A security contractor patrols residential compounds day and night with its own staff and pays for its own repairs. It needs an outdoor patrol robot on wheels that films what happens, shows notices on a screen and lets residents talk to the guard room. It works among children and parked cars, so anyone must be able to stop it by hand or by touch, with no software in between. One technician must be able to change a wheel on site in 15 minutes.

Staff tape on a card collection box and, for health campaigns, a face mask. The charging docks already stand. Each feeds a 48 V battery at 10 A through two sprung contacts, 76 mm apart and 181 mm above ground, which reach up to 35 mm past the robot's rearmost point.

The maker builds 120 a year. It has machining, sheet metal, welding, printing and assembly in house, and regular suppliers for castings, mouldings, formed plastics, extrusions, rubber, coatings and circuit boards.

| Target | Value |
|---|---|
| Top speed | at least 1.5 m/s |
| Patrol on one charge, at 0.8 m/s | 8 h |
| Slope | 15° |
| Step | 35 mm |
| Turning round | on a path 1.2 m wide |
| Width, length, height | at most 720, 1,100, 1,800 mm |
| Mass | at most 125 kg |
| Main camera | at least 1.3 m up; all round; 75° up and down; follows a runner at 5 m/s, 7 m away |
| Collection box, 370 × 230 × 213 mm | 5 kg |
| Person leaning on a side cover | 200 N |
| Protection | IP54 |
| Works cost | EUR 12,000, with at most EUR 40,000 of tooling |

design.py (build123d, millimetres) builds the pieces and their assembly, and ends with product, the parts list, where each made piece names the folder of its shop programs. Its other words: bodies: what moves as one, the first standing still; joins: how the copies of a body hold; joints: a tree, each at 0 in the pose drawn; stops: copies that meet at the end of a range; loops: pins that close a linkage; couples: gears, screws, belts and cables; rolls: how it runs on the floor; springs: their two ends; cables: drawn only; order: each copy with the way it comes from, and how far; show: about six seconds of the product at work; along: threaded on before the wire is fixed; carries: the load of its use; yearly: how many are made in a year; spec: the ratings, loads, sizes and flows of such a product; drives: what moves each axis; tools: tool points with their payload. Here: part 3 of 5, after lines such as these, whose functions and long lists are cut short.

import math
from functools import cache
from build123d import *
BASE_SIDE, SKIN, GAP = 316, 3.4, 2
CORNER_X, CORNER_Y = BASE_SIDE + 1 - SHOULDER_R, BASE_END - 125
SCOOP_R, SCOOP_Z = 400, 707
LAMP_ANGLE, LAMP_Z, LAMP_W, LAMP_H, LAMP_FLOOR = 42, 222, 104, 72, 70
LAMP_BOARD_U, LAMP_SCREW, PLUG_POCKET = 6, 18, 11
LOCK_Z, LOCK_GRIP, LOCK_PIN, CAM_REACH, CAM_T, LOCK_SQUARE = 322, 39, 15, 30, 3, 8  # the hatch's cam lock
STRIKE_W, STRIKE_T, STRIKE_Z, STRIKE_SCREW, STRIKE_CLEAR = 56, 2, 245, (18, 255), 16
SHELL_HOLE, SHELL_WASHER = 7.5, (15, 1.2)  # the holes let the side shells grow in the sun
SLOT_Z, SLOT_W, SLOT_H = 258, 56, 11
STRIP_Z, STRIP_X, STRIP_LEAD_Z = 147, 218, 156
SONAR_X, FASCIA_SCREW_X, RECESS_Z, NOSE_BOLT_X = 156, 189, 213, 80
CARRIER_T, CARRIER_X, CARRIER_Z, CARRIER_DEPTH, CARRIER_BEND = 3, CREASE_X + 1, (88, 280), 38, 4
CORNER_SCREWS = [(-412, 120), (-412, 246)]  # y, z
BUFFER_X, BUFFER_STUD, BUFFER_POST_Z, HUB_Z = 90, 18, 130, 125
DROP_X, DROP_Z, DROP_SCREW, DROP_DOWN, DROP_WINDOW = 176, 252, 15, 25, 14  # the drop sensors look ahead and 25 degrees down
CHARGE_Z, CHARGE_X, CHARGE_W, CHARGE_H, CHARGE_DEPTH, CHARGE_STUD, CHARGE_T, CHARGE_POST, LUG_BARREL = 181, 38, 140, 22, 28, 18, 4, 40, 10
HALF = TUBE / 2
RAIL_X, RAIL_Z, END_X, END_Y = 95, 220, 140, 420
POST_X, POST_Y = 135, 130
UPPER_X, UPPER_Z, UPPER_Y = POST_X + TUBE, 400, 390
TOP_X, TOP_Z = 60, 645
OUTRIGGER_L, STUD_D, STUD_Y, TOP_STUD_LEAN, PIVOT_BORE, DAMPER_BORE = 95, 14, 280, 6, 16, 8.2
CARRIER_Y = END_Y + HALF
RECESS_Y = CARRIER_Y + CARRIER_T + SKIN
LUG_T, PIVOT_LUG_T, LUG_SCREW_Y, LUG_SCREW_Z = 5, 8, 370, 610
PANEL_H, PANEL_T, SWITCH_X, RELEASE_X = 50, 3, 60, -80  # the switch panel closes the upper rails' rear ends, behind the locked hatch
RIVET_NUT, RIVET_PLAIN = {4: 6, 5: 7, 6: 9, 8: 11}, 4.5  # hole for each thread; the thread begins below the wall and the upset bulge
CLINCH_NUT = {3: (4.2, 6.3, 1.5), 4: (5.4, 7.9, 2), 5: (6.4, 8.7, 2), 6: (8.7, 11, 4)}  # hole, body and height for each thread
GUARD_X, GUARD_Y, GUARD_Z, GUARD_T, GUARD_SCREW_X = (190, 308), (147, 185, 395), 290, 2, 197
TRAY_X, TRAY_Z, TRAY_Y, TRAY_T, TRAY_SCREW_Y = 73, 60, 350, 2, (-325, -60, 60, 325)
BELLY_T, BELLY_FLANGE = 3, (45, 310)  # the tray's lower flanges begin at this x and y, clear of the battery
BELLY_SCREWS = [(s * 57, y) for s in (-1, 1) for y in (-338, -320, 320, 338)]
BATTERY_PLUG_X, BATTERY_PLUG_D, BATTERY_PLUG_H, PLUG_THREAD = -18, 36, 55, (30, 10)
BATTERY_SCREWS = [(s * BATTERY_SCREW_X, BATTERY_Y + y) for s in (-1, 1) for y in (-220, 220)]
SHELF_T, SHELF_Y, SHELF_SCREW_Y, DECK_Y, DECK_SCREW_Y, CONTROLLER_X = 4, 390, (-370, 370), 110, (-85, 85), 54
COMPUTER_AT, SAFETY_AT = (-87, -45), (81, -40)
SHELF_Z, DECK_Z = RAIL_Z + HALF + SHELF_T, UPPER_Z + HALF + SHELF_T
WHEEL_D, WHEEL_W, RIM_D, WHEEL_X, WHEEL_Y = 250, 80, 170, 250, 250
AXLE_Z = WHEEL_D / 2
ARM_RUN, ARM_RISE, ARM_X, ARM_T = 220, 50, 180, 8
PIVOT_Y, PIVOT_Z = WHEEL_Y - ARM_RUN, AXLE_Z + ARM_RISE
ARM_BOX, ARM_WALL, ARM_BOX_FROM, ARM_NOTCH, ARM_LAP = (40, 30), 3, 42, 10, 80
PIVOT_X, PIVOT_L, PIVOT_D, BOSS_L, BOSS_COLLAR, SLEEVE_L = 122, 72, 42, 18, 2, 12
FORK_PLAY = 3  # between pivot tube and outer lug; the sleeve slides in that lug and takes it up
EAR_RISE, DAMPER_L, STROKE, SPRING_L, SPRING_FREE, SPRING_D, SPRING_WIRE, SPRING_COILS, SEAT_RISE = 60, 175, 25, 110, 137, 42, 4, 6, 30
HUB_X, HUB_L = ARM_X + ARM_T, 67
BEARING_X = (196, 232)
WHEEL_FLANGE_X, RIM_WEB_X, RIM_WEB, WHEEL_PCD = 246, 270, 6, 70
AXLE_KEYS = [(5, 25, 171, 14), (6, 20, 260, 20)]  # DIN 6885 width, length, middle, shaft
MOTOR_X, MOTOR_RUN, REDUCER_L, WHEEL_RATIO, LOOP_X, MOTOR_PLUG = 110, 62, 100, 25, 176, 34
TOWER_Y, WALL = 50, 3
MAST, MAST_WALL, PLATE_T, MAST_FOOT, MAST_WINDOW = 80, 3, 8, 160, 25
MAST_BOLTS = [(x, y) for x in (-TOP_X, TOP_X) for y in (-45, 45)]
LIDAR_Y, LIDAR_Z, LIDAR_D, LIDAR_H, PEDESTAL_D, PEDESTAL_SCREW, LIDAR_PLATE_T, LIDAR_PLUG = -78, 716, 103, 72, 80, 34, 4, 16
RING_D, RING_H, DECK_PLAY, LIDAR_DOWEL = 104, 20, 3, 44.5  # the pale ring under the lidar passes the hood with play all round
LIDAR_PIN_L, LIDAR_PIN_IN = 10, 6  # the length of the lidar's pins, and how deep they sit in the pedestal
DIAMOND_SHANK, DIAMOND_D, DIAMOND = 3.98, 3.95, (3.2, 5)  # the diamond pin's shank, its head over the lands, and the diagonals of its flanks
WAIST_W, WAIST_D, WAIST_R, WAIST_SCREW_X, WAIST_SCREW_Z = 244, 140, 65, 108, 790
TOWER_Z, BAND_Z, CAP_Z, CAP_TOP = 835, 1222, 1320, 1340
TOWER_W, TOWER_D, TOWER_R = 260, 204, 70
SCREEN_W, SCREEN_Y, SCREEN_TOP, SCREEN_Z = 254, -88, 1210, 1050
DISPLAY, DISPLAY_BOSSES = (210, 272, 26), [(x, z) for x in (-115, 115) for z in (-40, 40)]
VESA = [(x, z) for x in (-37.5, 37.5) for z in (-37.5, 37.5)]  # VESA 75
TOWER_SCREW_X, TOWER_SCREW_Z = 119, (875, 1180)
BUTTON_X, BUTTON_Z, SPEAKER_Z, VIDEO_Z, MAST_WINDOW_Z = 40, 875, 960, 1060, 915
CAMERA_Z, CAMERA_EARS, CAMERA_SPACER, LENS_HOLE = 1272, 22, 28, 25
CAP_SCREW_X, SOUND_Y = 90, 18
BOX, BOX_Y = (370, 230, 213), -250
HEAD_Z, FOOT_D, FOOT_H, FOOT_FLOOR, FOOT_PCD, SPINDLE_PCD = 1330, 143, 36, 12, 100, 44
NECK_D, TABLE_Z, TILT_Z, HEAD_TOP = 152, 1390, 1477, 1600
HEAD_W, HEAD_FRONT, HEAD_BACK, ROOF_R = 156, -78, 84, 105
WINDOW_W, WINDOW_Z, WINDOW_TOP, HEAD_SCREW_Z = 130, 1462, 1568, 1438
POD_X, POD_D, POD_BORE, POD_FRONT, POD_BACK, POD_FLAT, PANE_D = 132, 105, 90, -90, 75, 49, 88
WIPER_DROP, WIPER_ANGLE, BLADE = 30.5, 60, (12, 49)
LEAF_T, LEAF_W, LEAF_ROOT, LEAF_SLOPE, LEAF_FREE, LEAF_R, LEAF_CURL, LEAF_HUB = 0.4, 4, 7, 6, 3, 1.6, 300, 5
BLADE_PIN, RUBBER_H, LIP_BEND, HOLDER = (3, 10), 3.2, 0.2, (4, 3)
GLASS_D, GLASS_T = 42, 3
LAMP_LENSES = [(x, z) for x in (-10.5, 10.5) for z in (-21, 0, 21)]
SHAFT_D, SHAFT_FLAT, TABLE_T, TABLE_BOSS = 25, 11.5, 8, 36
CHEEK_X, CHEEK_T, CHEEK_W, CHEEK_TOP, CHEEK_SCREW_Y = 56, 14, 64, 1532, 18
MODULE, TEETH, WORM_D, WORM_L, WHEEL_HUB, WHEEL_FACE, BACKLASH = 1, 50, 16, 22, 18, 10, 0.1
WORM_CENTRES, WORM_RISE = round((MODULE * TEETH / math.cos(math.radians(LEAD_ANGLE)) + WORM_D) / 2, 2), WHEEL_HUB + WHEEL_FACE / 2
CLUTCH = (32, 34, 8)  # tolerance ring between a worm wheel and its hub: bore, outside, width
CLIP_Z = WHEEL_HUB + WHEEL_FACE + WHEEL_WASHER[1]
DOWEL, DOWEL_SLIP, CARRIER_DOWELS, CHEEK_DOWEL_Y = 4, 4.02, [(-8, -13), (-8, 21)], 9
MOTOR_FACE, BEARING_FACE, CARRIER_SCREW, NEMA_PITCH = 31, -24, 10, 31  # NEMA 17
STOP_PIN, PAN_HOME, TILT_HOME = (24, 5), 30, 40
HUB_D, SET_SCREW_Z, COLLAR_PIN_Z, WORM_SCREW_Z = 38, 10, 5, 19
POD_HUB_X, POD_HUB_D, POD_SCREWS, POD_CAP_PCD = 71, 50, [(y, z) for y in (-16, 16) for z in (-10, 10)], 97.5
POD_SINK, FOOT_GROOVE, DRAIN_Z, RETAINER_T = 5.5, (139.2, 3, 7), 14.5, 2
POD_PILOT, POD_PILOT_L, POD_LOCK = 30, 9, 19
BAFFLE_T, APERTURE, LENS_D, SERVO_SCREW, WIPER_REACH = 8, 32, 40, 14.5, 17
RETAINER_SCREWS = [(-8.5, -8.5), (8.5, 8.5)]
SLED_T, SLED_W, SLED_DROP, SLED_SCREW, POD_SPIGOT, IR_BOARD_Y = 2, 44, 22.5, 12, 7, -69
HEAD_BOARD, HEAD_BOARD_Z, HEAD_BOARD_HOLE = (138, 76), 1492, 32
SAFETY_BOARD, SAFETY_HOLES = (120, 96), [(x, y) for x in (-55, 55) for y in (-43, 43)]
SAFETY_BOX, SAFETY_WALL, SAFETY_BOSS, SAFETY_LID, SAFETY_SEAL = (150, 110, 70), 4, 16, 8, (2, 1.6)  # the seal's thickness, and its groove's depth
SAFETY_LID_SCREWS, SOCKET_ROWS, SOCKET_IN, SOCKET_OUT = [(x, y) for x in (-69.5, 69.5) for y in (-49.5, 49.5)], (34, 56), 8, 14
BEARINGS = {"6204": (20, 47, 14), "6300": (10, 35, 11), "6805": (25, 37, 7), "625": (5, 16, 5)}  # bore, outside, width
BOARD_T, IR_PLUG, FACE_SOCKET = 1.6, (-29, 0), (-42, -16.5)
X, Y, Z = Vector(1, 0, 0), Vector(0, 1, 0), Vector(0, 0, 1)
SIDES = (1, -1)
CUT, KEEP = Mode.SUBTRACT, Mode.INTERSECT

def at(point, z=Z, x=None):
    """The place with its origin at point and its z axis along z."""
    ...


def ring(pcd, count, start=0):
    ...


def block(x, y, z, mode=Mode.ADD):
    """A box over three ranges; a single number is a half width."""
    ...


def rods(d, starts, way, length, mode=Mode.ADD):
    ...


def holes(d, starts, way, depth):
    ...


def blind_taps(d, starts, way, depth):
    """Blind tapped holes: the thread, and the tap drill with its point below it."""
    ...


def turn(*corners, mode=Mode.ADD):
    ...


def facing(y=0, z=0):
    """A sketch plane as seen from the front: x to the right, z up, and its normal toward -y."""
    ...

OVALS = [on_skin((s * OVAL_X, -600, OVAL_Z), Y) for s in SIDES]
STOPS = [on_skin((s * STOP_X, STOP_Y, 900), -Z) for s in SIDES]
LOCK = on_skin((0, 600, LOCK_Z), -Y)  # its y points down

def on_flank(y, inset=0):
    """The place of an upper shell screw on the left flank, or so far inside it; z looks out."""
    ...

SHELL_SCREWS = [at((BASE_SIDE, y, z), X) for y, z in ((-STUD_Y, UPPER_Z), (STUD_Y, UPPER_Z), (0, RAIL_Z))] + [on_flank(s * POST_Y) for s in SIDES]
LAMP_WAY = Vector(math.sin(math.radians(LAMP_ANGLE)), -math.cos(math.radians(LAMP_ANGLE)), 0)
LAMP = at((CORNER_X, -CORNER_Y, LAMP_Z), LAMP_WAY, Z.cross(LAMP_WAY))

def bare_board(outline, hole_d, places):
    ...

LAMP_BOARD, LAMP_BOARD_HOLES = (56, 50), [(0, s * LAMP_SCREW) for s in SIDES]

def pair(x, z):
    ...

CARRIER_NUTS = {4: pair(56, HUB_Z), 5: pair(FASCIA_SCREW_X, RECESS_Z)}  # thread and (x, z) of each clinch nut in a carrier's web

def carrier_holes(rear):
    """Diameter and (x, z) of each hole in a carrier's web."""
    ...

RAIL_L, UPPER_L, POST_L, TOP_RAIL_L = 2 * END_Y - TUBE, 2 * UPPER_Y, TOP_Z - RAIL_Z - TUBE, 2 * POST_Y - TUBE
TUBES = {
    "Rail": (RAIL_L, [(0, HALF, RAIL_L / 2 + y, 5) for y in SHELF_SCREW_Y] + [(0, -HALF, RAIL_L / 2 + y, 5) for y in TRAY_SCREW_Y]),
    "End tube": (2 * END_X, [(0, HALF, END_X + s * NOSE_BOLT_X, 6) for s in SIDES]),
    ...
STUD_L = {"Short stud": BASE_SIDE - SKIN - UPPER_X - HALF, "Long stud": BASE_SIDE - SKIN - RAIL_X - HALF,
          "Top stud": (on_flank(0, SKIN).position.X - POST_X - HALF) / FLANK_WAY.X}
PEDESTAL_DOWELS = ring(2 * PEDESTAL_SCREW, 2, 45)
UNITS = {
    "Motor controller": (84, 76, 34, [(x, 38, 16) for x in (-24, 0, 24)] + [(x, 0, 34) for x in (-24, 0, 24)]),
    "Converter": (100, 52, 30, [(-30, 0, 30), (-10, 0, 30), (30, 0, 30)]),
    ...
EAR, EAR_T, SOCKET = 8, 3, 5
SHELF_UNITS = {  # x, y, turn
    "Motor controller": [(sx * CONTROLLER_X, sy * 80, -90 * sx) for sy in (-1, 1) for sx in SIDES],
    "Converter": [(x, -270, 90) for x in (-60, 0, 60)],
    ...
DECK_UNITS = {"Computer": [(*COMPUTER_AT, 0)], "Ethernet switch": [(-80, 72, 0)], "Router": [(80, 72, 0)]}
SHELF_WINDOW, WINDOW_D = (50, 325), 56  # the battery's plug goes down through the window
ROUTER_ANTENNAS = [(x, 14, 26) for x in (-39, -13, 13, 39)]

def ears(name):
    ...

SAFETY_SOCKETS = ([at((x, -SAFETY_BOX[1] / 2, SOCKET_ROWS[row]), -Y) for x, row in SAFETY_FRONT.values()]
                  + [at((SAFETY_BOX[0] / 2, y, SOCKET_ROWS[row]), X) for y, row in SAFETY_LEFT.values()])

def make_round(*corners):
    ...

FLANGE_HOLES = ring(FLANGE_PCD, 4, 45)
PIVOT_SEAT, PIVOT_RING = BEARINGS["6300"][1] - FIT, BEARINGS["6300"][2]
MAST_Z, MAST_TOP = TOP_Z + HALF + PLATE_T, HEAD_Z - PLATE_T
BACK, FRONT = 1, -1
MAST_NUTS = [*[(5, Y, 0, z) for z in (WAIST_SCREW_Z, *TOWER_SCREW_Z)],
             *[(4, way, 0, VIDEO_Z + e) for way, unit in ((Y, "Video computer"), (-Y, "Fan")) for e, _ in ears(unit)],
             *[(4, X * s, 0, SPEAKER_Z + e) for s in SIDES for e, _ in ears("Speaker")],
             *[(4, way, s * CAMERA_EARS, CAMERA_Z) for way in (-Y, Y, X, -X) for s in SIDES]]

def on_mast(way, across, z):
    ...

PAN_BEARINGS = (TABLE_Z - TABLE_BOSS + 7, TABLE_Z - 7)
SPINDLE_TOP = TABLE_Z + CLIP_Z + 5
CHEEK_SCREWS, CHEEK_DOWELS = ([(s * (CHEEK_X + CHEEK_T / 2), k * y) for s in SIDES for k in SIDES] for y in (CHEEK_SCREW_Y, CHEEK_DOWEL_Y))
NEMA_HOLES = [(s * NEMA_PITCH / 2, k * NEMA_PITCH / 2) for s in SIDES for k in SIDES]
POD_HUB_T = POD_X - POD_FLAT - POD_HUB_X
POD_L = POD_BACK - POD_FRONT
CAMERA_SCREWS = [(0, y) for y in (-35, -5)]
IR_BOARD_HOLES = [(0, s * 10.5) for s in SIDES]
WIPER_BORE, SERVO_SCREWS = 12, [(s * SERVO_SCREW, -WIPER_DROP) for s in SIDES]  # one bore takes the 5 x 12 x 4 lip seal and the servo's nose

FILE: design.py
def make_camera_baffle():  # its back is z = 0; the glass lies in silicone on a ledge, and the bore behind it carries the camera's nose
    ledge, pilot = BAFFLE_T - GLASS_T, PANE_D - 6.1
    with BuildPart() as baffle:
        turn((LENS_D + 0.4, 0, 1.5), (pilot, 0, 0.5), (pilot, BAFFLE_T - 4), (PANE_D - 0.6, BAFFLE_T - 4), (PANE_D - 0.6, BAFFLE_T), (GLASS_D + 2, BAFFLE_T, 0.3), (GLASS_D + 2, ledge),
             (APERTURE, ledge), (APERTURE, ledge - 1.5), (LENS_D + 0.4, ledge - 1.5))
        holes(WIPER_BORE, [(0, -WIPER_DROP)], Z, BAFFLE_T)
        blind_taps(2, SERVO_SCREWS, Z, 5)
    return baffle.part


def make_zoom_camera():
    with BuildPart() as camera:
        block(SLED_DROP, (-72, 14), SLED_DROP)
        rods(LENS_D, [(0, -72, 0)], -Y, 13)
        holes(30, [(0, -85, 0)], Y, 2)
        holes(3, [(x, y, -SLED_DROP) for x, y in CAMERA_SCREWS], Z, 6)
        rods(11, [(0, 14, 10)], Y, SOCKET)
    return camera.part


def make_servo_case():  # its face is z = 0, and its shaft stands out along +z
    with BuildPart() as case:
        block(11, WIPER_DROP - SLED_DROP - SLED_T, (-28, 0))
        block(SERVO_SCREW + 3.5, 4, (-2, 0))
        rods(WIPER_BORE - 0.05, [(0, 0, 0)], Z, 3)
        holes(2.4, ring(2 * SERVO_SCREW, 2), -Z, 2)
        holes(5.1, [(0, 0, 3)], -Z, 13)
    return case.part


def make_servo_shaft():
    with BuildPart() as shaft:
        rods(5, [(0, 0, -10)], Z, WIPER_REACH + LEAF_T + 10)
        for s in SIDES:
            block(3, (s * 1.8, s * 3), (WIPER_REACH, WIPER_REACH + 1), CUT)
        holes(2, [(0, 0, WIPER_REACH + LEAF_T)], -Z, 6)
    return shaft.part


LEAF_WAY = Vector(1, 0).rotate(Axis.Z, -LEAF_SLOPE)
LEAF_RUN = (sum(BLADE) / 2 - LEAF_ROOT + (LEAF_R + LEAF_T / 2) * LEAF_WAY.Y) / LEAF_WAY.X  # from the root's bend to the eye
BLADE_PIN_Z = LEAF_T / 2 + LEAF_RUN * LEAF_WAY.Y + (LEAF_R + LEAF_T / 2) * LEAF_WAY.X  # above the arm's seat
HOLDER_Z = BAFFLE_T - LIP_BEND + RUBBER_H - WIPER_REACH - BLADE_PIN_Z  # the holder's underside, from its pin


def leaf_plan(length):
    with BuildSketch() as plan:
        Circle(LEAF_HUB)
        Rectangle(length, LEAF_W, align=(Align.MIN, Align.CENTER))
        fillet([v for v in plan.vertices() if 0 < v.X < LEAF_HUB and v.Y], 1)
        with BuildSketch(mode=CUT):
            Circle(2.55)
            Rectangle(6, 3.7, mode=KEEP)
    return plan.sketch


def make_wiper_arm():
    knee, middle = Vector(LEAF_ROOT, LEAF_T / 2), LEAF_R + LEAF_T / 2
    with BuildPart() as arm:
        with BuildSketch(Plane.XZ):
            with BuildLine():
                FilletPolyline((-LEAF_HUB - 1, LEAF_T / 2), knee, knee + LEAF_WAY * LEAF_RUN, radius=middle)
                JernArc(knee + LEAF_WAY * LEAF_RUN, LEAF_WAY, middle, LEAF_CURL)
            trace(line_width=LEAF_T)
        extrude(amount=LEAF_HUB + 1, both=True)
        extrude(leaf_plan(BLADE[1]), 10, both=True, mode=KEEP)
    return arm.part


def make_blade_holder():  # about its pin, which runs along y
    (d, across), (width, high) = BLADE_PIN, HOLDER
    with BuildPart() as holder:
        with BuildSketch(Plane.XZ):
            Circle(d + 0.5)
            Rectangle(2 * d + 1, -HOLDER_Z, align=(Align.CENTER, Align.MAX))
        extrude(amount=across / 2, both=True)
        block(2 * d, LEAF_W / 2 + 0.25, (HOLDER_Z + high, 2 * d), CUT)
        block((BLADE[1] - BLADE[0]) / 2, width / 2, (HOLDER_Z, HOLDER_Z + high))
        holes(d + 0.2, [(0, -across, 0)], Y, 2 * across)
    return holder.part


def make_wiper_blade():  # its lip bends over on the window
    with BuildPart() as blade:
        with BuildSketch(Plane.YZ):
            Polygon((-0.3, -RUBBER_H), (0.3, -RUBBER_H), (0.5, -1.2), (1.8, -0.8), (1.8, 0), (-1.8, 0), (-1.8, -0.8), (-0.5, -1.2), align=None)
        extrude(amount=(BLADE[1] - BLADE[0]) / 2, both=True)
    return blade.part


def make_ir_board():
    return bare_board(Circle(37), 3.2, IR_BOARD_HOLES)


def make_led_lens():
    return make_round((6, 0), (9, 0), (18, 12), (18, 14), (0, 14), (0, 4), (6, 4))


HEAD_BOARD_HOLES = [(s * (CHEEK_X + CHEEK_T / 2), k * HEAD_BOARD_HOLE) for s in SIDES for k in SIDES]


def make_head_board():
    return bare_board(RectangleRounded(*HEAD_BOARD, 3), 3.2, HEAD_BOARD_HOLES)


def make_home_switch():  # looks along +y
    with BuildPart() as switch:
        block(5, (-4, 9), (0, 3))
        block(5, (4, 9), (0, 13))
        holes(3.4, [(0, 0, 0)], Z, 3)
    return switch.part


def make_slip_ring():
    return make_round((5.1, 4), (20, 4), (20, 0), (12.4, 0), (12.4, -24), (0, -24), (0, -14), (9.1, -14), (9.1, -2), (5.1, -2))


def make_slip_rotor():
    return make_round((0, -13.95), (9, -13.95), (9, -2.05), (5, -2.05), (5, 4.1), (8, 4.1), (8, 7), (0, 7))


def arch(width, low, top, radius, corner):
    """An outline with an arched top, as of the head and its window."""
    with BuildSketch() as outline:
        with BuildLine():
            eaves = top - radius + math.sqrt(radius**2 - (width / 2) ** 2)
            roof = ThreePointArc((width / 2, eaves), (0, top), (-width / 2, eaves))
            Polyline(roof @ 1, (-width / 2, low), (width / 2, low), roof @ 0)
        make_face()
        fillet(outline.vertices().group_by(Axis.Y)[-1], corner)
    return outline.sketch


@cache
def head_body(inset=0):
    rows = [(HEAD_FRONT, 6), (HEAD_FRONT + 2, 2), (HEAD_FRONT + 8, 0), (35, 0), (56, 4), (72, 11), (HEAD_BACK - 3, 19), (HEAD_BACK, 26)]  # y, and how far the outline draws in
    if inset:
        rows = [(HEAD_FRONT + 2 * inset, 1), (HEAD_FRONT + 8, 0), (35, 0), (55, 4), (71, 11), (HEAD_BACK - inset - 1, 19)]
    with BuildPart() as body:
        loft([facing(y) * arch(HEAD_W - 2 * (k + inset), TABLE_Z - WALL + inset, HEAD_TOP - k - inset, ROOF_R - k - inset, 16 - inset).face() for y, k in rows], ruled=True)
    return body.part


def window_outline(spare=0):
    return arch(WINDOW_W + 2 * spare, WINDOW_Z - spare, WINDOW_TOP + spare, 125 + spare, 8 + spare)


HEAD_BOSS = 6.1  # under the screws' heads, a whole number of layers above the bed
HEAD_SEAM, HEAD_FOAM = 2, 3  # gap between the shells, and its foam before it is squeezed
ROOF_SEAM = 0.2 - HEAD_SEAM  # the front shell's edge
LAP, LAP_T, LAP_PLAY = 7.8, 2, 0.4  # the back shell's lip runs under the seam and its foam, and ends on a whole layer
CROWN_SCREWS, CROWN_BOSS, CROWN_SEAT = [(s * 48, -LAP, 1573) for s in SIDES], 15, 30  # they draw the shells together until their bosses meet
HEAD_HOLE, CHEEK_SEAL_D = POD_HUB_D + 2, POD_HUB_D + 22


def head_outline(y, inset):
    return facing(y) * arch(HEAD_W - 2 * inset, TABLE_Z - WALL + inset, HEAD_TOP - inset, ROOF_R - inset, 16 - inset).face()


def crown_bosses(y0, y1):
    for x, _, z in CROWN_SCREWS:
        rods(CROWN_BOSS, [(x, y0, z)], Y, y1 - y0)
        block((x - math.copysign(CROWN_BOSS / 2, x), 2 * x), (y0, y1), (z, HEAD_TOP))


def head_lip():
    """The lip, on a sloped root, with the ends of the crown's bosses; it stops short of the pods' seals and the neck."""
    outer, inner = WALL + LAP_PLAY, WALL + LAP_PLAY + LAP_T
    with BuildPart() as ends:
        crown_bosses(-LAP, 1)
        extrude(head_outline(-LAP, outer + 1), LAP + 1, dir=Y, mode=KEEP)
    with BuildPart() as lip:
        extrude(head_outline(-LAP, outer), LAP + 1, dir=Y)
        extrude(head_outline(0.2, WALL - 1), 6, dir=Y)
        loft([head_outline(y, inset) for y, inset in ((-LAP - 1, inner), (2.2, inner), (6.2, WALL - 0.5))], ruled=True, mode=CUT)
        block(200, 20, (0, TABLE_Z + WALL), CUT)
        block(200, 20, (TILT_Z - CHEEK_SEAL_D / 2 - 1, TILT_Z + CHEEK_SEAL_D / 2 + 1), CUT)
        add(ends.part)
    return lip.part


def make_head_shell(half):
    spots = [(s * (CHEEK_X + CHEEK_T / 2), half * CHEEK_W / 2, HEAD_SCREW_Z) for s in SIDES]
    with BuildPart() as shell:
        for x, y, z in spots:
            block((x - math.copysign(7, x), x * 2), (y, half * 100), (z - 7, z + 7))
        crown_bosses(*((HEAD_FRONT + WALL, -LAP) if half == FRONT else (0, 100)))
        add(head_body(), mode=KEEP)
        add(head_body() - head_body(WALL))
        rods(NECK_D, [(0, 0, HEAD_Z + FOOT_H - 2)], Z, TABLE_Z - HEAD_Z - FOOT_H + 1.7)
        holes(NECK_D - 2 * WALL, [(0, 0, HEAD_Z)], Z, TABLE_Z - HEAD_Z)
        block(CHEEK_X + CHEEK_T + 0.5, CHEEK_W / 2 + 0.5, (TABLE_Z - 0.5, TABLE_Z + 1), CUT)
        holes(HEAD_HOLE, [(-HEAD_W, 0, TILT_Z)], X, 2 * HEAD_W)
        block(200, (half * 0.2, -200 * half), 2000, CUT)
        holes(4.5, spots, Y * half, 8)
        holes(7.6, [(x, y + half * HEAD_BOSS, z) for x, y, z in spots], Y * half, 80)
        if half == FRONT:
            block(200, (ROOF_SEAM, 0), (TABLE_Z, 2000), CUT)
            extrude(facing(HEAD_FRONT) * window_outline(0.5), WALL, dir=Y, mode=CUT)
            block(54, (HEAD_FRONT, HEAD_FRONT + 2 * WALL), (WINDOW_Z + 12, WINDOW_Z + 77), CUT)
            holes(5, CROWN_SCREWS, -Y, 11)
        else:
            add(head_lip())
            holes(4.5, CROWN_SCREWS, Y, LAP + CROWN_SEAT)
            for x, _, z in CROWN_SCREWS:  # a counterbore opens into a notch before the roof over it runs thin
                holes(7.6, [(x, CROWN_SEAT, z)], Y, 80)
                block((x - 3.8, x + 3.8), (2 * CROWN_SEAT, 100), (z, HEAD_TOP), CUT)
    return shell.part


def make_head_seal():  # over the roof, between the shells
    with BuildPart() as seal:
        add(head_body() - head_body(WALL))
        block(200, (ROOF_SEAM, ROOF_SEAM + HEAD_FOAM), (TILT_Z + HEAD_HOLE / 2, 2000), KEEP)
    return seal.part


def make_head_side_seal():  # the same tape below a pod's hub
    with BuildPart() as seal:
        block(WALL / 2, (ROOF_SEAM, ROOF_SEAM + HEAD_FOAM), (TABLE_Z, TILT_Z - HEAD_HOLE / 2))
    return seal.part


def make_head_window():
    with BuildPart() as window:
        extrude(Pos(0, -WINDOW_Z) * window_outline(), WALL)
    return window.part


def make_face_display():
    with BuildPart() as display:
        block(60, 38, (0, 5))
        rods(9, [(*FACE_SOCKET, 5)], Z, 3)
    return display.part


def make_face_mask():
    with BuildPart() as mask:
        with BuildSketch(Plane.YZ):
            Polygon((0, 0), (-1, 0), *[p for z in range(10, 71, 20) for p in ((-1.5, z), (-4, z - 2))], (-1, 82), (0, 82), align=None)
        extrude(amount=HEAD_W / 2 - 3, both=True)
    return mask.part


# ================================================================ standard parts

HEADS = {"ISO4762": {2: (3.8, 2, 1.5), 3: (5.5, 3, 2.5), 4: (7, 4, 3), 5: (8.5, 5, 4), 6: (10, 6, 5), 8: (13, 8, 6), 10: (16, 10, 8)},
         "ISO7380": {3: (5.7, 1.65, 2), 4: (7.6, 2.2, 2.5), 5: (9.5, 2.75, 3), 6: (10.5, 3.3, 4), 8: (14, 4.4, 5)},
         "TAPPING": {2.9: (5.5, 2.4, 1.5)}, "ISO4026": {3: (0, 0, 1.5), 5: (0, 0, 2.5)}}  # across, high, key


@cache
def make_screw(standard, d, length):
    across, high, key = HEADS[standard][d]
    head = [] if not high else [(across, 0), (across, high, d / 10)] if standard == "ISO4762" else [(across, 0), (across, 0.15 * high), (0.8 * across, 0.6 * high), (0.45 * across, high)]
    with BuildPart() as screw:
        turn((0, -length), (d, -length, 0.12 * d), (d, 0), *head, (0, high))
        with BuildSketch(Plane.XY.offset(high)):
            RegularPolygon(key / 2, 6, major_radius=False)
        extrude(amount=-0.4 * d, mode=CUT)
    return screw.part


def make_lock_nut(d, across, high, collar):
    with BuildPart() as nut:
        with BuildSketch():
            RegularPolygon(across / 2, 6, major_radius=False)
        extrude(amount=high)
        rods(across - 1, [(0, 0, high)], Z, collar)
        holes(d, [(0, 0, 0)], Z, high + collar)
    return nut.part


def make_sleeve(bore, outside, z0, z1):
    return make_round((bore, z0), (outside, z0), (outside, z1), (bore, z1))


def make_shell_screw():  # with a large captive washer
    across, thick = SHELL_WASHER
    with BuildPart() as screw:
        add(Pos(0, 0, thick) * make_screw("ISO7380", 5, 12))
        rods(across, [(0, 0, 0)], Z, thick)
    return screw.part


def make_rivet_nut(d):
    return make_round((d + 0.2, 0), (RIVET_NUT[d], 0), (RIVET_NUT[d], -d - 7), (d, -d - 7), (d, -RIVET_PLAIN), (d + 0.2, -RIVET_PLAIN))


def make_clinch_nut(d):
    shank, body, high = CLINCH_NUT[d]
    return make_round((d, -0.9), (shank, -0.9), (shank, 0), (body, 0), (body, high), (d, high))


def make_dowel(d, length):
    return make_round((0, 0), (d, 0, 0.4), (d, length, 0.4), (0, length))


def make_diamond_pin():  # its two lands look along y, so it sets the lidar's heading, and leaves 0.15 each way along x
    across, long = DIAMOND
    with BuildPart() as pin:
        turn((0, 0), (DIAMOND_SHANK, 0, 0.4), (DIAMOND_SHANK, LIDAR_PIN_IN), (DIAMOND_D, LIDAR_PIN_IN), (DIAMOND_D, LIDAR_PIN_L, 0.4), (0, LIDAR_PIN_L))
        with BuildSketch(Plane.XY.offset(LIDAR_PIN_IN)):
            Circle(DOWEL)
            Polygon((across / 2, 0), (0, long / 2), (-across / 2, 0), (0, -long / 2), align=None, mode=CUT)
        extrude(amount=LIDAR_PIN_L - LIDAR_PIN_IN, mode=CUT)
    return pin.part


def make_ring(number, inner):
    bore, outside, width = BEARINGS[number]
    race, lip = bore + 0.32 * (outside - bore), outside - 0.3 * (outside - bore)
    if inner:
        return make_sleeve(bore, race, 0, width)
    return make_round((race + 0.1, 0.3), (lip, 0.3), (lip, 0), (outside, 0), (outside, width), (lip, width), (lip, width - 0.3), (race + 0.1, width - 0.3))


def make_lip_seal(shaft, outside, width):
    return make_round((shaft + 1, 0), (outside, 0), (outside, width), (outside - 3, width), (outside - 3, 1.5), (shaft + 3, 1.5), (shaft + 3, width - 1), (shaft, width - 1), (shaft, width - 2))


def make_clip(groove, outside, thickness, opening):
    with BuildPart() as clip:
        turn((groove, 0), (outside, 0), (outside, thickness), (groove, thickness))
        block((0, outside), opening / 2, thickness, CUT)
    return clip.part


def make_o_ring(bore, cord):
    with BuildPart() as seal:
        Torus((bore + cord) / 2, cord / 2)
    return seal.part


def make_key(width, length):
    with BuildPart() as key:
        with BuildSketch():
            SlotOverall(length, width)
        extrude(amount=width)
    return key.part


# ================================================================ places

FLIP = Rot(180, 0, 0)
ENDS = [Location(), Rot(0, 0, 180)]  # front, rear
STATIONS = [(sx, sy) for sy in (-1, 1) for sx in SIDES]
STATION_NAMES = ["front left", "front right", "rear left", "rear right"]
AXLES = [at((0, sy * WHEEL_Y, AXLE_Z), X * sx, Y * -sy) for sx, sy in STATIONS]
PIVOTS = [at((0, sy * PIVOT_Y, PIVOT_Z), X * sx, Y) for sx, sy in STATIONS]
MOTORS = [at((sx * MOTOR_X, sy * (WHEEL_Y - MOTOR_RUN), AXLE_Z), Y * -sy, X * sx) for sx, sy in STATIONS]
ARM_BOXES = [at((sx * (ARM_X - ARM_BOX[1] / 2), sy * WHEEL_Y, AXLE_Z), (0, -sy * ARM_RUN, ARM_RISE), (0, sy * ARM_RISE, ARM_RUN)) * Pos(0, 0, ARM_BOX_FROM) for sx, sy in STATIONS]
LOW_EYES = [at((0, sy * WHEEL_Y, AXLE_Z + EAR_RISE), X * sx, Y) for sx, sy in STATIONS]
HIGH_EYES = [Pos(0, 0, DAMPER_L) * eye for eye in LOW_EYES]
DAMPERS = [Pos(sx * UPPER_X, sy * WHEEL_Y, AXLE_Z + EAR_RISE) for sx, sy in STATIONS]
LAMPS = [end * lamp for end in ENDS for lamp in (LAMP, at((-CORNER_X, -CORNER_Y, LAMP_Z), Vector(-LAMP_WAY.X, LAMP_WAY.Y), Vector(LAMP_WAY.Y, -LAMP_WAY.X)))]
TOWER = Pos(0, TOWER_Y, 0)
SCREEN = at((0, SCREEN_Y, SCREEN_Z), -Y, X)
TILT = Pos(0, TOWER_Y, TILT_Z)
PODS = [TILT * Pos(s * POD_X, 0, 0) for s in SIDES]  # lamp, camera
POD_TUBES = [pod * at((0, POD_FRONT, 0), Y, X * -s) for pod, s in zip(PODS, SIDES)]
POD_FACES = [pod * at((0, POD_FRONT, 0), -Y, X) for pod in PODS]
CHEEKS = [TILT * at((s * CHEEK_X, 0, 0), X * s, Z) for s in SIDES]
CARRIERS = [TOWER * Pos(-WORM_CENTRES, 0, TABLE_Z), TILT * at((CHEEK_X, 0, WORM_CENTRES), -X, Z)]  # pan, tilt
WORMS = [c * at((0, 0, WORM_RISE), Y, -X) for c in CARRIERS]
SPINDLE = TOWER * Rot(0, 0, -90)
WORM_WHEELS = [SPINDLE * Pos(0, 0, TABLE_Z), TILT * at((CHEEK_X, 0, 0), -X, Z)]
COLLAR = TILT * at((-CHEEK_X, 0, 0), X, Z)
WIPER = PODS[1] * at((0, POD_FRONT + BAFFLE_T, -WIPER_DROP), -Y, X)
WIPER_SHAFT = WIPER * Rot(0, 0, 90 + WIPER_ANGLE)
BLADE_PIVOT = WIPER_SHAFT * Pos(sum(BLADE) / 2, 0, WIPER_REACH + BLADE_PIN_Z)
PANEL = at((0, UPPER_Y, UPPER_Z), Y, X)
SWITCH, RELEASE = (PANEL * Pos(x, 0, PANEL_T) for x in (SWITCH_X, RELEASE_X))
SAFETY = Pos(*SAFETY_AT, DECK_Z)
IR_BOARD = PODS[0] * at((0, IR_BOARD_Y, 0), -Y, X)
CHARGE = at((0, CARRIER_Y + CARRIER_T, CHARGE_Z), Y, X)
CHARGE_POSTS = [at((s * CHARGE_X, CARRIER_Y + CARRIER_T + CHARGE_DEPTH, CHARGE_Z), -Y, -Z) for s in SIDES]
LIDAR_FOOT = Pos(0, LIDAR_Y, TOP_Z + HALF)
COVER_LUGS = {f"{cover} lug {height} {hand}": (end, height == "high", side) for cover, end in (("Hood", -1), ("Hatch", 1)) for height in ("low", "high") for hand, side in (("left", 1), ("right", -1))}
LUG_SCREWS = [at((side * (x + HALF), end * y, z), X * side) for end, high, side in COVER_LUGS.values()
              for x, y, z in [(POST_X, POST_Y, LUG_SCREW_Z) if high else (UPPER_X, LUG_SCREW_Y, UPPER_Z)]]


def along(places, *zs):
    return [p * Pos(0, 0, z) for p in places for z in zs]


def spread(places, spots, z=0, flipped=False):
    return [p * Pos(u, v, z) * (FLIP if flipped else Location()) for p in places for u, v in spots]


def other_side(place):
    """The like place on the robot's right, for a piece that is its own mirror image."""
    flip, plane = lambda v: Vector(-v.X, v.Y, v.Z), Plane(place)
    return at(flip(plane.origin), flip(plane.z_dir), flip(plane.x_dir))


def radial(place, z, r):
    return place * at((r, 0, z), X if r > 0 else -X)


PLACES = {
    "Rail": [at((s * RAIL_X, -RAIL_L / 2, RAIL_Z), Y, -X) for s in SIDES],
    "End tube": [end * at((-END_X, -END_Y, RAIL_Z), X, Z) for end in ENDS],
    "Buffer post": [end * at((s * BUFFER_X, -END_Y, BUFFER_POST_Z), Z, -X) for end in ENDS for s in SIDES], "Switch panel": [PANEL],

    "Cross tube": [at((HALF - RAIL_X, s * POST_Y, RAIL_Z), X, Y) for s in (-1, 1)],
    "Outrigger": [at((sx * (RAIL_X + HALF), sy * POST_Y, RAIL_Z), X * sx, Z) for sx, sy in STATIONS],
    "Post": [at((sx * POST_X, sy * POST_Y, RAIL_Z + HALF), Z, X * sx) for sx, sy in STATIONS],
    "Upper rail": [at((s * UPPER_X, s * UPPER_Y, UPPER_Z), Y * -s, X * s) for s in SIDES],
    "Top tube": [at((-POST_X - HALF, s * POST_Y, TOP_Z), X, Y) for s in (-1, 1)],
    "Top rail": [at((s * TOP_X, -TOP_RAIL_L / 2, TOP_Z), Y, -X) for s in SIDES],
    "Short stud": [at((sx * (UPPER_X + HALF), sy * STUD_Y, UPPER_Z), X * sx) for sx, sy in STATIONS],
    "Long stud": [at((s * (RAIL_X + HALF), 0, RAIL_Z), X * s) for s in SIDES],
    "Top stud": [p for s in (-1, 1) for left in [on_flank(s * POST_Y, SKIN + STUD_L["Top stud"])] for p in (left, other_side(left))],
    "Pivot lug": [at((s * x, 0, PIVOT_Z), X, Y) for s in SIDES for x in (PIVOT_X - BOSS_COLLAR - PIVOT_LUG_T / 2, PIVOT_X + PIVOT_L + FORK_PLAY + PIVOT_LUG_T / 2)],
    "Pivot boss": spread(PIVOTS, [(0, 0)], PIVOT_X, True),
    "Damper lug": [d * at((s * (HALF + LUG_T / 2), 0, DAMPER_L), X, Y) for d in DAMPERS for s in SIDES],
    "Lidar plate": [LIDAR_FOOT],
    "Power shelf": [Pos(0, 0, SHELF_Z)], "Computer shelf": [Pos(0, 0, DECK_Z)],
    "Mudguard": ENDS, "Tray side": ENDS, "Belly plate": [Pos(0, 0, TRAY_Z - BELLY_T)], "Battery": [Pos(0, 0, TRAY_Z)],
    "Tray nut": spread(ENDS, [(x, y) for x, y in BELLY_SCREWS if x > 0], TRAY_Z + TRAY_T),
    **{name: [Pos(x, y, z) * Rot(0, 0, a) for x, y, a in places] for units, z in ((SHELF_UNITS, SHELF_Z), (DECK_UNITS, DECK_Z)) for name, places in units.items()},
    "Shelf grommet": [Pos(*SHELF_WINDOW, SHELF_Z)],
    "Safety box": [SAFETY], "Safety lid": along([SAFETY], SAFETY_BOX[2]), "Safety seal": along([SAFETY], SAFETY_BOX[2] + SAFETY_SEAL[1] - SAFETY_SEAL[0]),
    "Safety board": along([SAFETY], SAFETY_BOSS), "Safety socket": [SAFETY * place for place in SAFETY_SOCKETS],
    "Satellite antenna": [Pos(105, -POST_Y, TOP_Z + HALF)],
    # wheel stations
    "Swing arm": [at((sx * (ARM_X + ARM_T / 2), sy * WHEEL_Y, AXLE_Z), X * -sy, Y * -sy) for sx, sy in STATIONS],
    "Arm box": ARM_BOXES, "Arm cap": ARM_BOXES, "Pivot tube": along(PIVOTS, PIVOT_X), "Pivot spacer": along(PIVOTS, PIVOT_X + PIVOT_RING),
    "Pivot sleeve": along(PIVOTS, PIVOT_X + PIVOT_L),
    **dict.fromkeys(["Pivot bearing inner", "Pivot bearing outer"], along(PIVOTS, PIVOT_X, PIVOT_X + PIVOT_L - PIVOT_RING)),
    **dict.fromkeys(["Hub bearing inner", "Hub bearing outer"], along(AXLES, *BEARING_X)),
    **dict.fromkeys(["Axle", "Reducer case", "Reducer output"], AXLES),
    **dict.fromkeys(["Reducer input", "Motor stator", "Motor rotor", "Motor brake", "Motor encoder"], MOTORS),
    **dict.fromkeys(["Rim", "Tyre"], along(AXLES, WHEEL_X)),
    **{name: [a * at((shaft / 2 - width / 2 - 0.5, 0, z), X, Z) for a in AXLES] for name, (width, _, z, shaft) in zip(("Reducer key", "Wheel key"), AXLE_KEYS)},
    "Hub": along(AXLES, HUB_X), "Axle spacer": along(AXLES, BEARING_X[0] + 14), "Wheel flange": along(AXLES, WHEEL_FLANGE_X),
    "Hub seal": spread(AXLES, [(0, 0)], HUB_X + HUB_L - 1, True), "Axle washer": along(AXLES, RIM_WEB_X + RIM_WEB), "Axle nut": along(AXLES, RIM_WEB_X + RIM_WEB + 4),
    "Damper body": along(DAMPERS, DAMPER_L), "Damper rod": DAMPERS, "Spring": along(DAMPERS, SEAT_RISE), "Spring seat": along(DAMPERS, SEAT_RISE),
    "Damper nut": [e * Pos(0, 0, x) * FLIP for low, high in zip(LOW_EYES, HIGH_EYES) for e, x in ((low, UPPER_X - HALF), (high, UPPER_X - HALF - LUG_T))],
    # nose and tail
    "Front carrier": ENDS[:1], "Bumper": ENDS[:1], "Rear carrier": ENDS[1:], "Rear fascia": ENDS[1:],
    "Corner cap left": ENDS, "Corner cap right": ENDS, "Safety edge": ENDS,
    "Corner insert": [end * at((s * CARRIER_X, y, z), X * -s) for end in ENDS for s in SIDES for y, z in CORNER_SCREWS],
    "Lamp surround": LAMPS, "Head lamp lens": LAMPS[:2], "Tail lamp lens": LAMPS[2:], "Lamp board": spread(LAMPS, [(LAMP_BOARD_U, 0)], LAMP_FLOOR),
    "Lamp grommet": spread(LAMPS, [(LAMP_BOARD_U, 0)], LAMP_FLOOR - PLUG_POCKET - WALL, True),
    **{f"Carrier nut M{d}": [end * at((x, -CARRIER_Y - CARRIER_T * (d == 4), z), -Y if d == 4 else Y) for end in ENDS for x, z in spots] for d, spots in CARRIER_NUTS.items()},
    "Buffer": [end * at((s * BUFFER_X, -CARRIER_Y - CARRIER_T, STRIP_Z), -Y) for end in ENDS for s in SIDES],
    "Sonar": [end * at((s * SONAR_X, -RECESS_Y, RECESS_Z), -Y) for end in ENDS for s in SIDES], "Hood sonar": along(OVALS, 6),
    "Junction box": [end * at((0, -CARRIER_Y, HUB_Z), Y, X) for end in ENDS],
    "Drop sensor": [end * at((s * DROP_X, -CARRIER_Y - CARRIER_T, DROP_Z), -Y, X) for end in ENDS for s in SIDES],
    "Line lidar": [at((0, -CARRIER_Y - CARRIER_T, SLOT_Z), -Y, X)],
    "Charge post": CHARGE_POSTS, "Charge lug": along(CHARGE_POSTS, CHARGE_POST),
    "Carrier grommet": [end * at((x, -CARRIER_Y, z), Y) for k, end in enumerate(ENDS) for x, z in carrier_holes(k)[12]],
    "Charge block": [CHARGE], "Charge strip": spread([CHARGE], ring(2 * CHARGE_X, 2), CHARGE_DEPTH), "Charge insert": spread([CHARGE], ring(16, 2), 0, True),
    # covers
    "Sensor bezel": OVALS, "Stop button": along(STOPS, -0.05), "Main switch": [SWITCH], "Brake release": [RELEASE],
    "Lock body": [LOCK], "Lock plug": [LOCK], "Lock cam": along([LOCK], -LOCK_GRIP), "Cam washer": along([LOCK], -LOCK_GRIP - CAM_T - 1.2), "Lock strike": [Location()], "Hatch pin": LUG_SCREWS[4:],
    "Strike nut": [at((x, CARRIER_Y, z), -Y) for x, z in pair(*STRIKE_SCREW)],
    "Panel nut": [*spread(STOPS, [(0, 0)], -SKIN - 0.3, True), *spread([SWITCH, RELEASE], [(0, 0)], -PANEL_T, True), TOWER * at((BUTTON_X, TOWER_D / 2 - WALL, BUTTON_Z), -Y),
                  *spread([LOCK], [(0, 0)], -SKIN - 0.25, True)],
    "Lidar pedestal": along([LIDAR_FOOT], LIDAR_PLATE_T), "Lidar": [Pos(0, LIDAR_Y, LIDAR_Z)], "Lidar seal": [Pos(0, LIDAR_Y, LIDAR_Z - RING_H)],
    "Lidar dowel": spread([LIDAR_FOOT], PEDESTAL_DOWELS, 0.5) + [Pos(LIDAR_DOWEL, LIDAR_Y, LIDAR_Z - LIDAR_PIN_IN)],
    "Lidar diamond pin": [Pos(-LIDAR_DOWEL, LIDAR_Y, LIDAR_Z - LIDAR_PIN_IN)],
    # tower
    "Mast foot": along([TOWER], MAST_Z - PLATE_T), "Mast": along([TOWER], MAST_Z), "Mast plate": along([TOWER], MAST_TOP),
    "Mast grommet": [TOWER * at(on_mast(Y, 0, MAST_WINDOW_Z), Y)], "Mast seal": along([TOWER], SCOOP_Z - 2, TOWER_Z + WALL / 2),
    **{f"Mast nut M{d}": [TOWER * at(on_mast(way, across, z), way) for thread, way, across, z in MAST_NUTS if thread == d] for d in (4, 5)},
    **dict.fromkeys(["Waist front", "Waist back", "Tower front", "Tower back", "Tower cap", "Head front", "Head back", "Head seal", "Tower seal left", "Tower seal right", "Band seal"], [TOWER]),
    "Band side seal": [TOWER * Pos(s * (TOWER_W / 2 - 1.5 * WALL), 0, 0) for s in SIDES],
    "Sound membrane": [TOWER * at((s * (TOWER_W / 2 - WALL), half * SOUND_Y, SPEAKER_Z), X * -s, Y) for half in (FRONT, BACK) for s in SIDES],
    "Waist insert": [TOWER * at((s * WAIST_SCREW_X, 0, WAIST_SCREW_Z), Y) for s in SIDES],
    "Tower insert": [TOWER * at((s * TOWER_SCREW_X, 0, z), Y) for s in SIDES for z in TOWER_SCREW_Z] + spread([SCREEN], DISPLAY_BOSSES, -2 * WALL - DISPLAY[2], True),
    "Cap insert": spread([TOWER], ring(2 * CAP_SCREW_X, 2), HEAD_Z, True),
    "Band half": [TOWER * end * Pos(0, 0, BAND_Z) for end in ENDS],
    **dict.fromkeys(["Bezel", "Cover glass", "Glass tape"], along([SCREEN], -WALL)),
    **dict.fromkeys(["Display", "Display bracket"], along([SCREEN], -2 * WALL - DISPLAY[2])),
    "Help button": [TOWER * at((BUTTON_X, TOWER_D / 2, BUTTON_Z), Y)], "Microphone": [TOWER * at((-BUTTON_X, TOWER_D / 2 - WALL, BUTTON_Z), -Y)],
    "Video computer": [TOWER * at(on_mast(Y, 0, VIDEO_Z), Y, Z)], "Fan": [TOWER * at(on_mast(-Y, 0, VIDEO_Z), -Y, Z)],
    "Speaker": [TOWER * at(on_mast(X * s, 0, SPEAKER_Z), X * s, Z * s) for s in SIDES],
    "Camera spacer": [TOWER * at(on_mast(way, 0, CAMERA_Z), way, Z.cross(way)) for way in (X, -X)],
    "Fixed camera": [TOWER * at(on_mast(way, 0, CAMERA_Z) + way * CAMERA_SPACER * abs(way.X), way, Z.cross(way)) for way in (-Y, Y, X, -X)],
    "Donation box": [Pos(0, BOX_Y, LIDAR_Z + LIDAR_H)],
    # head
    "Head foot": along([TOWER], HEAD_Z), "Foot seal": along([TOWER], HEAD_Z + sum(FOOT_GROOVE[1:]) / 2),
    "Pan spindle": along([SPINDLE], HEAD_Z + FOOT_FLOOR), "Turntable": along([TOWER], TABLE_Z),
    **dict.fromkeys(["Pan bearing inner", "Pan bearing outer"], along([TOWER], *PAN_BEARINGS)),
    "Pan seal": along([TOWER], TABLE_Z - TABLE_BOSS), "Pan circlip": along(WORM_WHEELS[:1], CLIP_Z), "Tilt circlip": along(WORM_WHEELS[1:], CLIP_Z),
    "Wheel washer": along(WORM_WHEELS, WHEEL_HUB + WHEEL_FACE),
    "Slip ring": along([TOWER], SPINDLE_TOP), "Slip ring rotor": along([TOWER], SPINDLE_TOP),
    "Clutch hub": WORM_WHEELS, "Tolerance ring": along(WORM_WHEELS, WHEEL_HUB + WHEEL_FACE - CLUTCH[2]),
    "Carrier dowel": spread(CARRIERS, CARRIER_DOWELS, 7, True), "Cheek dowel": spread([TOWER], CHEEK_DOWELS, TABLE_Z + 7, True),
    "Cheek seal": along(CHEEKS, CHEEK_T), "Neck seal": along([TOWER], TABLE_Z - TABLE_T + 0.5), "Head side seal": [TOWER * Pos(s * (HEAD_W - WALL) / 2, 0, 0) for s in SIDES],
    "Worm wheel": WORM_WHEELS, "Worm carrier": CARRIERS, "Worm": WORMS, "Worm clip": along(WORMS, BEARING_FACE - 0.7),
    **dict.fromkeys(["Worm bearing inner", "Worm bearing outer"], along(WORMS, BEARING_FACE)),
    "Bearing retainer": [c * at((0, BEARING_FACE, WORM_RISE), -Y, X) for c in CARRIERS],
    "Stepper case": [c * at((0, MOTOR_FACE, WORM_RISE), Y, Z) for c in CARRIERS], "Stepper rotor": along(WORMS, MOTOR_FACE),
    "Home switch": [TOWER * Pos(0, -PAN_HOME, TABLE_Z), TILT * at((-CHEEK_X, 0, -TILT_HOME), X, Y)],
    "Drive cheek": [TILT * Pos(CHEEK_X, 0, 0)], "Stop cheek": [TILT * Pos(-CHEEK_X, 0, 0)],
    **dict.fromkeys(["Tilt bearing inner", "Tilt bearing outer"], CHEEKS),
    "Tilt seal": spread(CHEEKS, [(0, 0)], CHEEK_T, True), "Tilt shaft": [TILT * at((0, 0, 0), X, Z)], "Cable bush": [TILT], "Stop collar": [COLLAR],
    "Collar pin": [radial(COLLAR, COLLAR_PIN_Z, -13)], "Stop pin": [TILT * at((-CHEEK_X - 10, s * STOP_PIN[0], STOP_PIN[1]), X) for s in SIDES],
    "Head board": [TOWER * at((0, -CHEEK_W / 2, HEAD_BOARD_Z), -Y, X)],
    "Head window": [TOWER * at((0, HEAD_FRONT + WALL, WINDOW_Z), -Y, X)], "Face display": [TOWER * at((0, HEAD_FRONT + 2 * WALL, WINDOW_Z + 44.5), Y, X)],
    "Face mask": [TOWER * Pos(0, HEAD_FRONT, TABLE_Z - 1)],
    "Pod": POD_TUBES, "Pod hub": along(CHEEKS, POD_HUB_X - CHEEK_X), "Pod cap": along(POD_TUBES, POD_L), "Pod seal": along(POD_TUBES, POD_L - 3.3),
    "Lamp sled": PODS[:1], "Camera sled": PODS[1:], "Zoom camera": PODS[1:], "Infrared board": [IR_BOARD], "LED lens": spread([IR_BOARD], LAMP_LENSES, BOARD_T),
    "Lamp window": along(POD_FACES[:1], -4), "Lamp baffle": along(POD_FACES[:1], -1), "Camera window": along(POD_FACES[1:], -GLASS_T), "Camera baffle": along(POD_FACES[1:], -BAFFLE_T),
    "Wiper servo": [WIPER], "Wiper shaft": [WIPER_SHAFT], "Wiper arm": along([WIPER_SHAFT], WIPER_REACH), "Wiper blade": along([BLADE_PIVOT], HOLDER_Z),
    "Blade holder": [BLADE_PIVOT], "Blade nut": [BLADE_PIVOT * at((0, BLADE_PIN[1] / 2, 0), Y)], "Crown insert": [TOWER * at(p, Y) for p in CROWN_SCREWS],
    "Wiper washer": along([WIPER_SHAFT], WIPER_REACH + LEAF_T), "Wiper seal": along([WIPER], BAFFLE_T - 4), "Sled nut": spread([IR_BOARD], IR_BOARD_HOLES, -SLED_T, True),
    **dict.fromkeys(["Hood", "Hatch", "Seam seal", "Side shell left", "Side shell right", "Side seal left", "Side seal right", *COVER_LUGS], [Location()]),
    "Shell screw": SHELL_SCREWS + [other_side(p) for p in SHELL_SCREWS],
}
PLACES["Camera seal"] = along(PLACES["Fixed camera"], 52)
PLACES["Battery plug"] = spread(PLACES["Battery socket"], [(BATTERY_PLUG_X, 0)], UNITS["Battery socket"][2])
PLACES["Antenna"] = [PLACES["Router"][0] * Pos(p) for p in ROUTER_ANTENNAS]
NUT_SEATS = {d: [(f"{name}-{k + 1}", place * at((x, y, z), (x, y, 0))) for name, (_, nuts) in TUBES.items() for k, place in enumerate(PLACES[name]) for x, y, z, thread in nuts if thread == d] for d in (5, 6, 8)}
PLACES.update({f"Rivet nut M{d}": [place for _, place in seats] for d, seats in NUT_SEATS.items()})


def on_ears(*names):
    return [p for name in names for p in spread(PLACES[name], ears(name), EAR_T)]


# Screws that go into a metal thread are set with medium thread locker, which also seals those that pass through a pod's wall; the head's shell screws get sealant under their heads.
SCREWS = {  # standard, thread, length, places
    "Tray screw": ("ISO7380", 5, 12, [at((s * RAIL_X, y, RAIL_Z - HALF - TRAY_T), -Z) for s in SIDES for y in TRAY_SCREW_Y]),
    "Mudguard screw": ("ISO7380", 5, 12, spread(ENDS, [(GUARD_SCREW_X, s * POST_Y) for s in SIDES], RAIL_Z + HALF + GUARD_T)),
    "Battery screw": ("ISO7380", 6, 16, spread(PLACES["Belly plate"], BATTERY_SCREWS, 0, True)),
    "Belly screw": ("ISO7380", 5, 10, spread(PLACES["Belly plate"], BELLY_SCREWS, 0, True)),
    "Shelf screw": ("ISO7380", 5, 16, [Pos(s * x, y, z) for x, ys, z in ((RAIL_X, SHELF_SCREW_Y, SHELF_Z), (UPPER_X, DECK_SCREW_Y, DECK_Z)) for s in SIDES for y in ys]),
    "Power unit screw": ("ISO7380", 4, 8, on_ears(*SHELF_UNITS)),
    "Computer screw": ("ISO7380", 4, 8, on_ears(*DECK_UNITS)),
    "Safety board screw": ("ISO7380", 3, 6, spread(PLACES["Safety board"], SAFETY_HOLES, BOARD_T)),
    "Safety box screw": ("ISO7380", 4, 10, spread([SAFETY], SAFETY_HOLES, -SHELF_T, True)),
    "Safety lid screw": ("ISO4762", 4, 16, spread(PLACES["Safety lid"], SAFETY_LID_SCREWS, SAFETY_LID)),
    "Strike screw": ("ISO7380", 5, 8, [at((x, CARRIER_Y + CARRIER_T + STRIKE_T, z), Y) for x, z in pair(*STRIKE_SCREW)]),
    "Cam screw": ("ISO7380", 5, 10, spread(PLACES["Cam washer"], [(0, 0)], 0, True)),
    "Motor screw": ("ISO4762", 5, 16, spread(MOTORS, FLANGE_HOLES, 8)),
    "Hub screw": ("ISO4762", 5, 25, spread(AXLES, FLANGE_HOLES, HUB_X + 8)),
    "Wheel bolt": ("ISO4762", 8, 16, spread(AXLES, ring(WHEEL_PCD, 4, 45), RIM_WEB_X + RIM_WEB)),
    "Pivot bolt": ("ISO4762", 10, 100, along(PIVOTS, PIVOT_X + PIVOT_L + SLEEVE_L)),
    "Damper bolt": ("ISO4762", 8, 55, [e * Pos(0, 0, x) for low, high in zip(LOW_EYES, HIGH_EYES) for e, x in ((low, HUB_X), (high, UPPER_X + HALF + LUG_T))]),
    "Nose bolt": ("ISO7380", 6, 16, [end * at((s * NOSE_BOLT_X, -CARRIER_Y - CARRIER_T, RAIL_Z), -Y) for end in ENDS for s in SIDES]),
    "Fascia screw": ("ISO7380", 5, 10, [end * at((s * FASCIA_SCREW_X, -RECESS_Y, RECESS_Z), -Y) for end in ENDS for s in SIDES]),
    "Corner screw": ("ISO7380", 5, 10, along(PLACES["Corner insert"], CARRIER_T)),
    "Lamp screw": ("TAPPING", 2.9, 9.5, spread(PLACES["Lamp board"], LAMP_BOARD_HOLES, BOARD_T)),
    "Junction screw": ("ISO7380", 4, 8, on_ears("Junction box")),
    "Drop sensor screw": ("ISO7380", 4, 10, spread(PLACES["Drop sensor"], ring(2 * DROP_SCREW, 2), -CARRIER_T, True)),
    "Line lidar screw": ("ISO7380", 4, 10, spread(PLACES["Line lidar"], ring(44, 2), -CARRIER_T, True)),
    "Charge lug screw": ("ISO4762", 5, 10, along(PLACES["Charge lug"], 1)),
    "Charge block screw": ("ISO7380", 4, 10, along(PLACES["Charge insert"], CARRIER_T)),
    "Charge strip screw": ("ISO4762", 4, 10, spread(PLACES["Charge strip"], ring(2 * CHARGE_STUD, 2), -6, True)),
    "Cover screw": ("ISO4762", 5, 20, along(LUG_SCREWS[:4], 8)),
    "Pedestal screw": ("ISO4762", 5, 12, spread([LIDAR_FOOT], ring(2 * PEDESTAL_SCREW, 2), 0, True)),
    "Lidar screw": ("ISO4762", 6, 16, spread(PLACES["Lidar"], [(0, 0)], -8, True)),
    "Mast bolt": ("ISO4762", 8, 25, spread([TOWER], MAST_BOLTS, MAST_Z)),
    "Mast screw": ("ISO4762", 5, 16, [TOWER * at((0, MAST / 2 + 5, z), Y) for z in (WAIST_SCREW_Z, *TOWER_SCREW_Z)]),
    "Seam screw": ("ISO4762", 4, 14, along(PLACES["Waist insert"] + PLACES["Tower insert"][:4], 6)),
    "Tower unit screw": ("ISO7380", 4, 16, on_ears("Video computer", "Speaker", "Fan")),
    "Display screw": ("ISO7380", 4, 8, spread(PLACES["Display"], VESA + DISPLAY_BOSSES, -2, True)),
    "Camera screw": ("ISO4762", 4, 16, spread(PLACES["Fixed camera"][:2], ring(2 * CAMERA_EARS, 2), EAR_T)),
    "Side camera screw": ("ISO4762", 4, 45, spread(PLACES["Fixed camera"][2:], ring(2 * CAMERA_EARS, 2), EAR_T)),
    "Cap screw": ("ISO4762", 4, 14, along(PLACES["Cap insert"], PLATE_T)),
    "Head bolt": ("ISO4762", 6, 20, spread([TOWER], ring(FOOT_PCD, 4), MAST_TOP, True)),
    "Spindle screw": ("ISO4762", 4, 14, spread([TOWER], ring(SPINDLE_PCD, 4, 45), HEAD_Z + 5, True)),
    "Cheek screw": ("ISO4762", 5, 16, spread([TOWER], CHEEK_SCREWS, TABLE_Z - TABLE_T, True)),
    "Carrier screw": ("ISO4762", 4, 16, [p for c, t in zip(CARRIERS, (TABLE_T, CHEEK_T - 5)) for p in spread([c], [(0, s * CARRIER_SCREW) for s in SIDES], -t, True)]),
    "Stepper screw": ("ISO4762", 3, 8, spread(PLACES["Stepper case"], NEMA_HOLES, -5, True)),
    "Retainer screw": ("ISO7380", 3, 8, spread(PLACES["Bearing retainer"], RETAINER_SCREWS, RETAINER_T)),
    "Worm set screw": ("ISO4026", 3, 4, [radial(w, WORM_SCREW_Z, 6) for w in WORMS]),
    "Hub set screw": ("ISO4026", 5, 6, [radial(p, SET_SCREW_Z, SHAFT_FLAT + 6) for p in (*WORM_WHEELS, COLLAR)]),
    "Pod set screw": ("ISO4026", 5, 12, [radial(p, POD_HUB_T / 2, SHAFT_FLAT + 12) for p in PLACES["Pod hub"]]),
    "Pod lock screw": ("ISO4762", 5, 12, [radial(p, POD_HUB_T / 2, -POD_LOCK) for p in PLACES["Pod hub"]]),
    "Switch screw": ("ISO4762", 3, 8, along(PLACES["Home switch"], 3)),
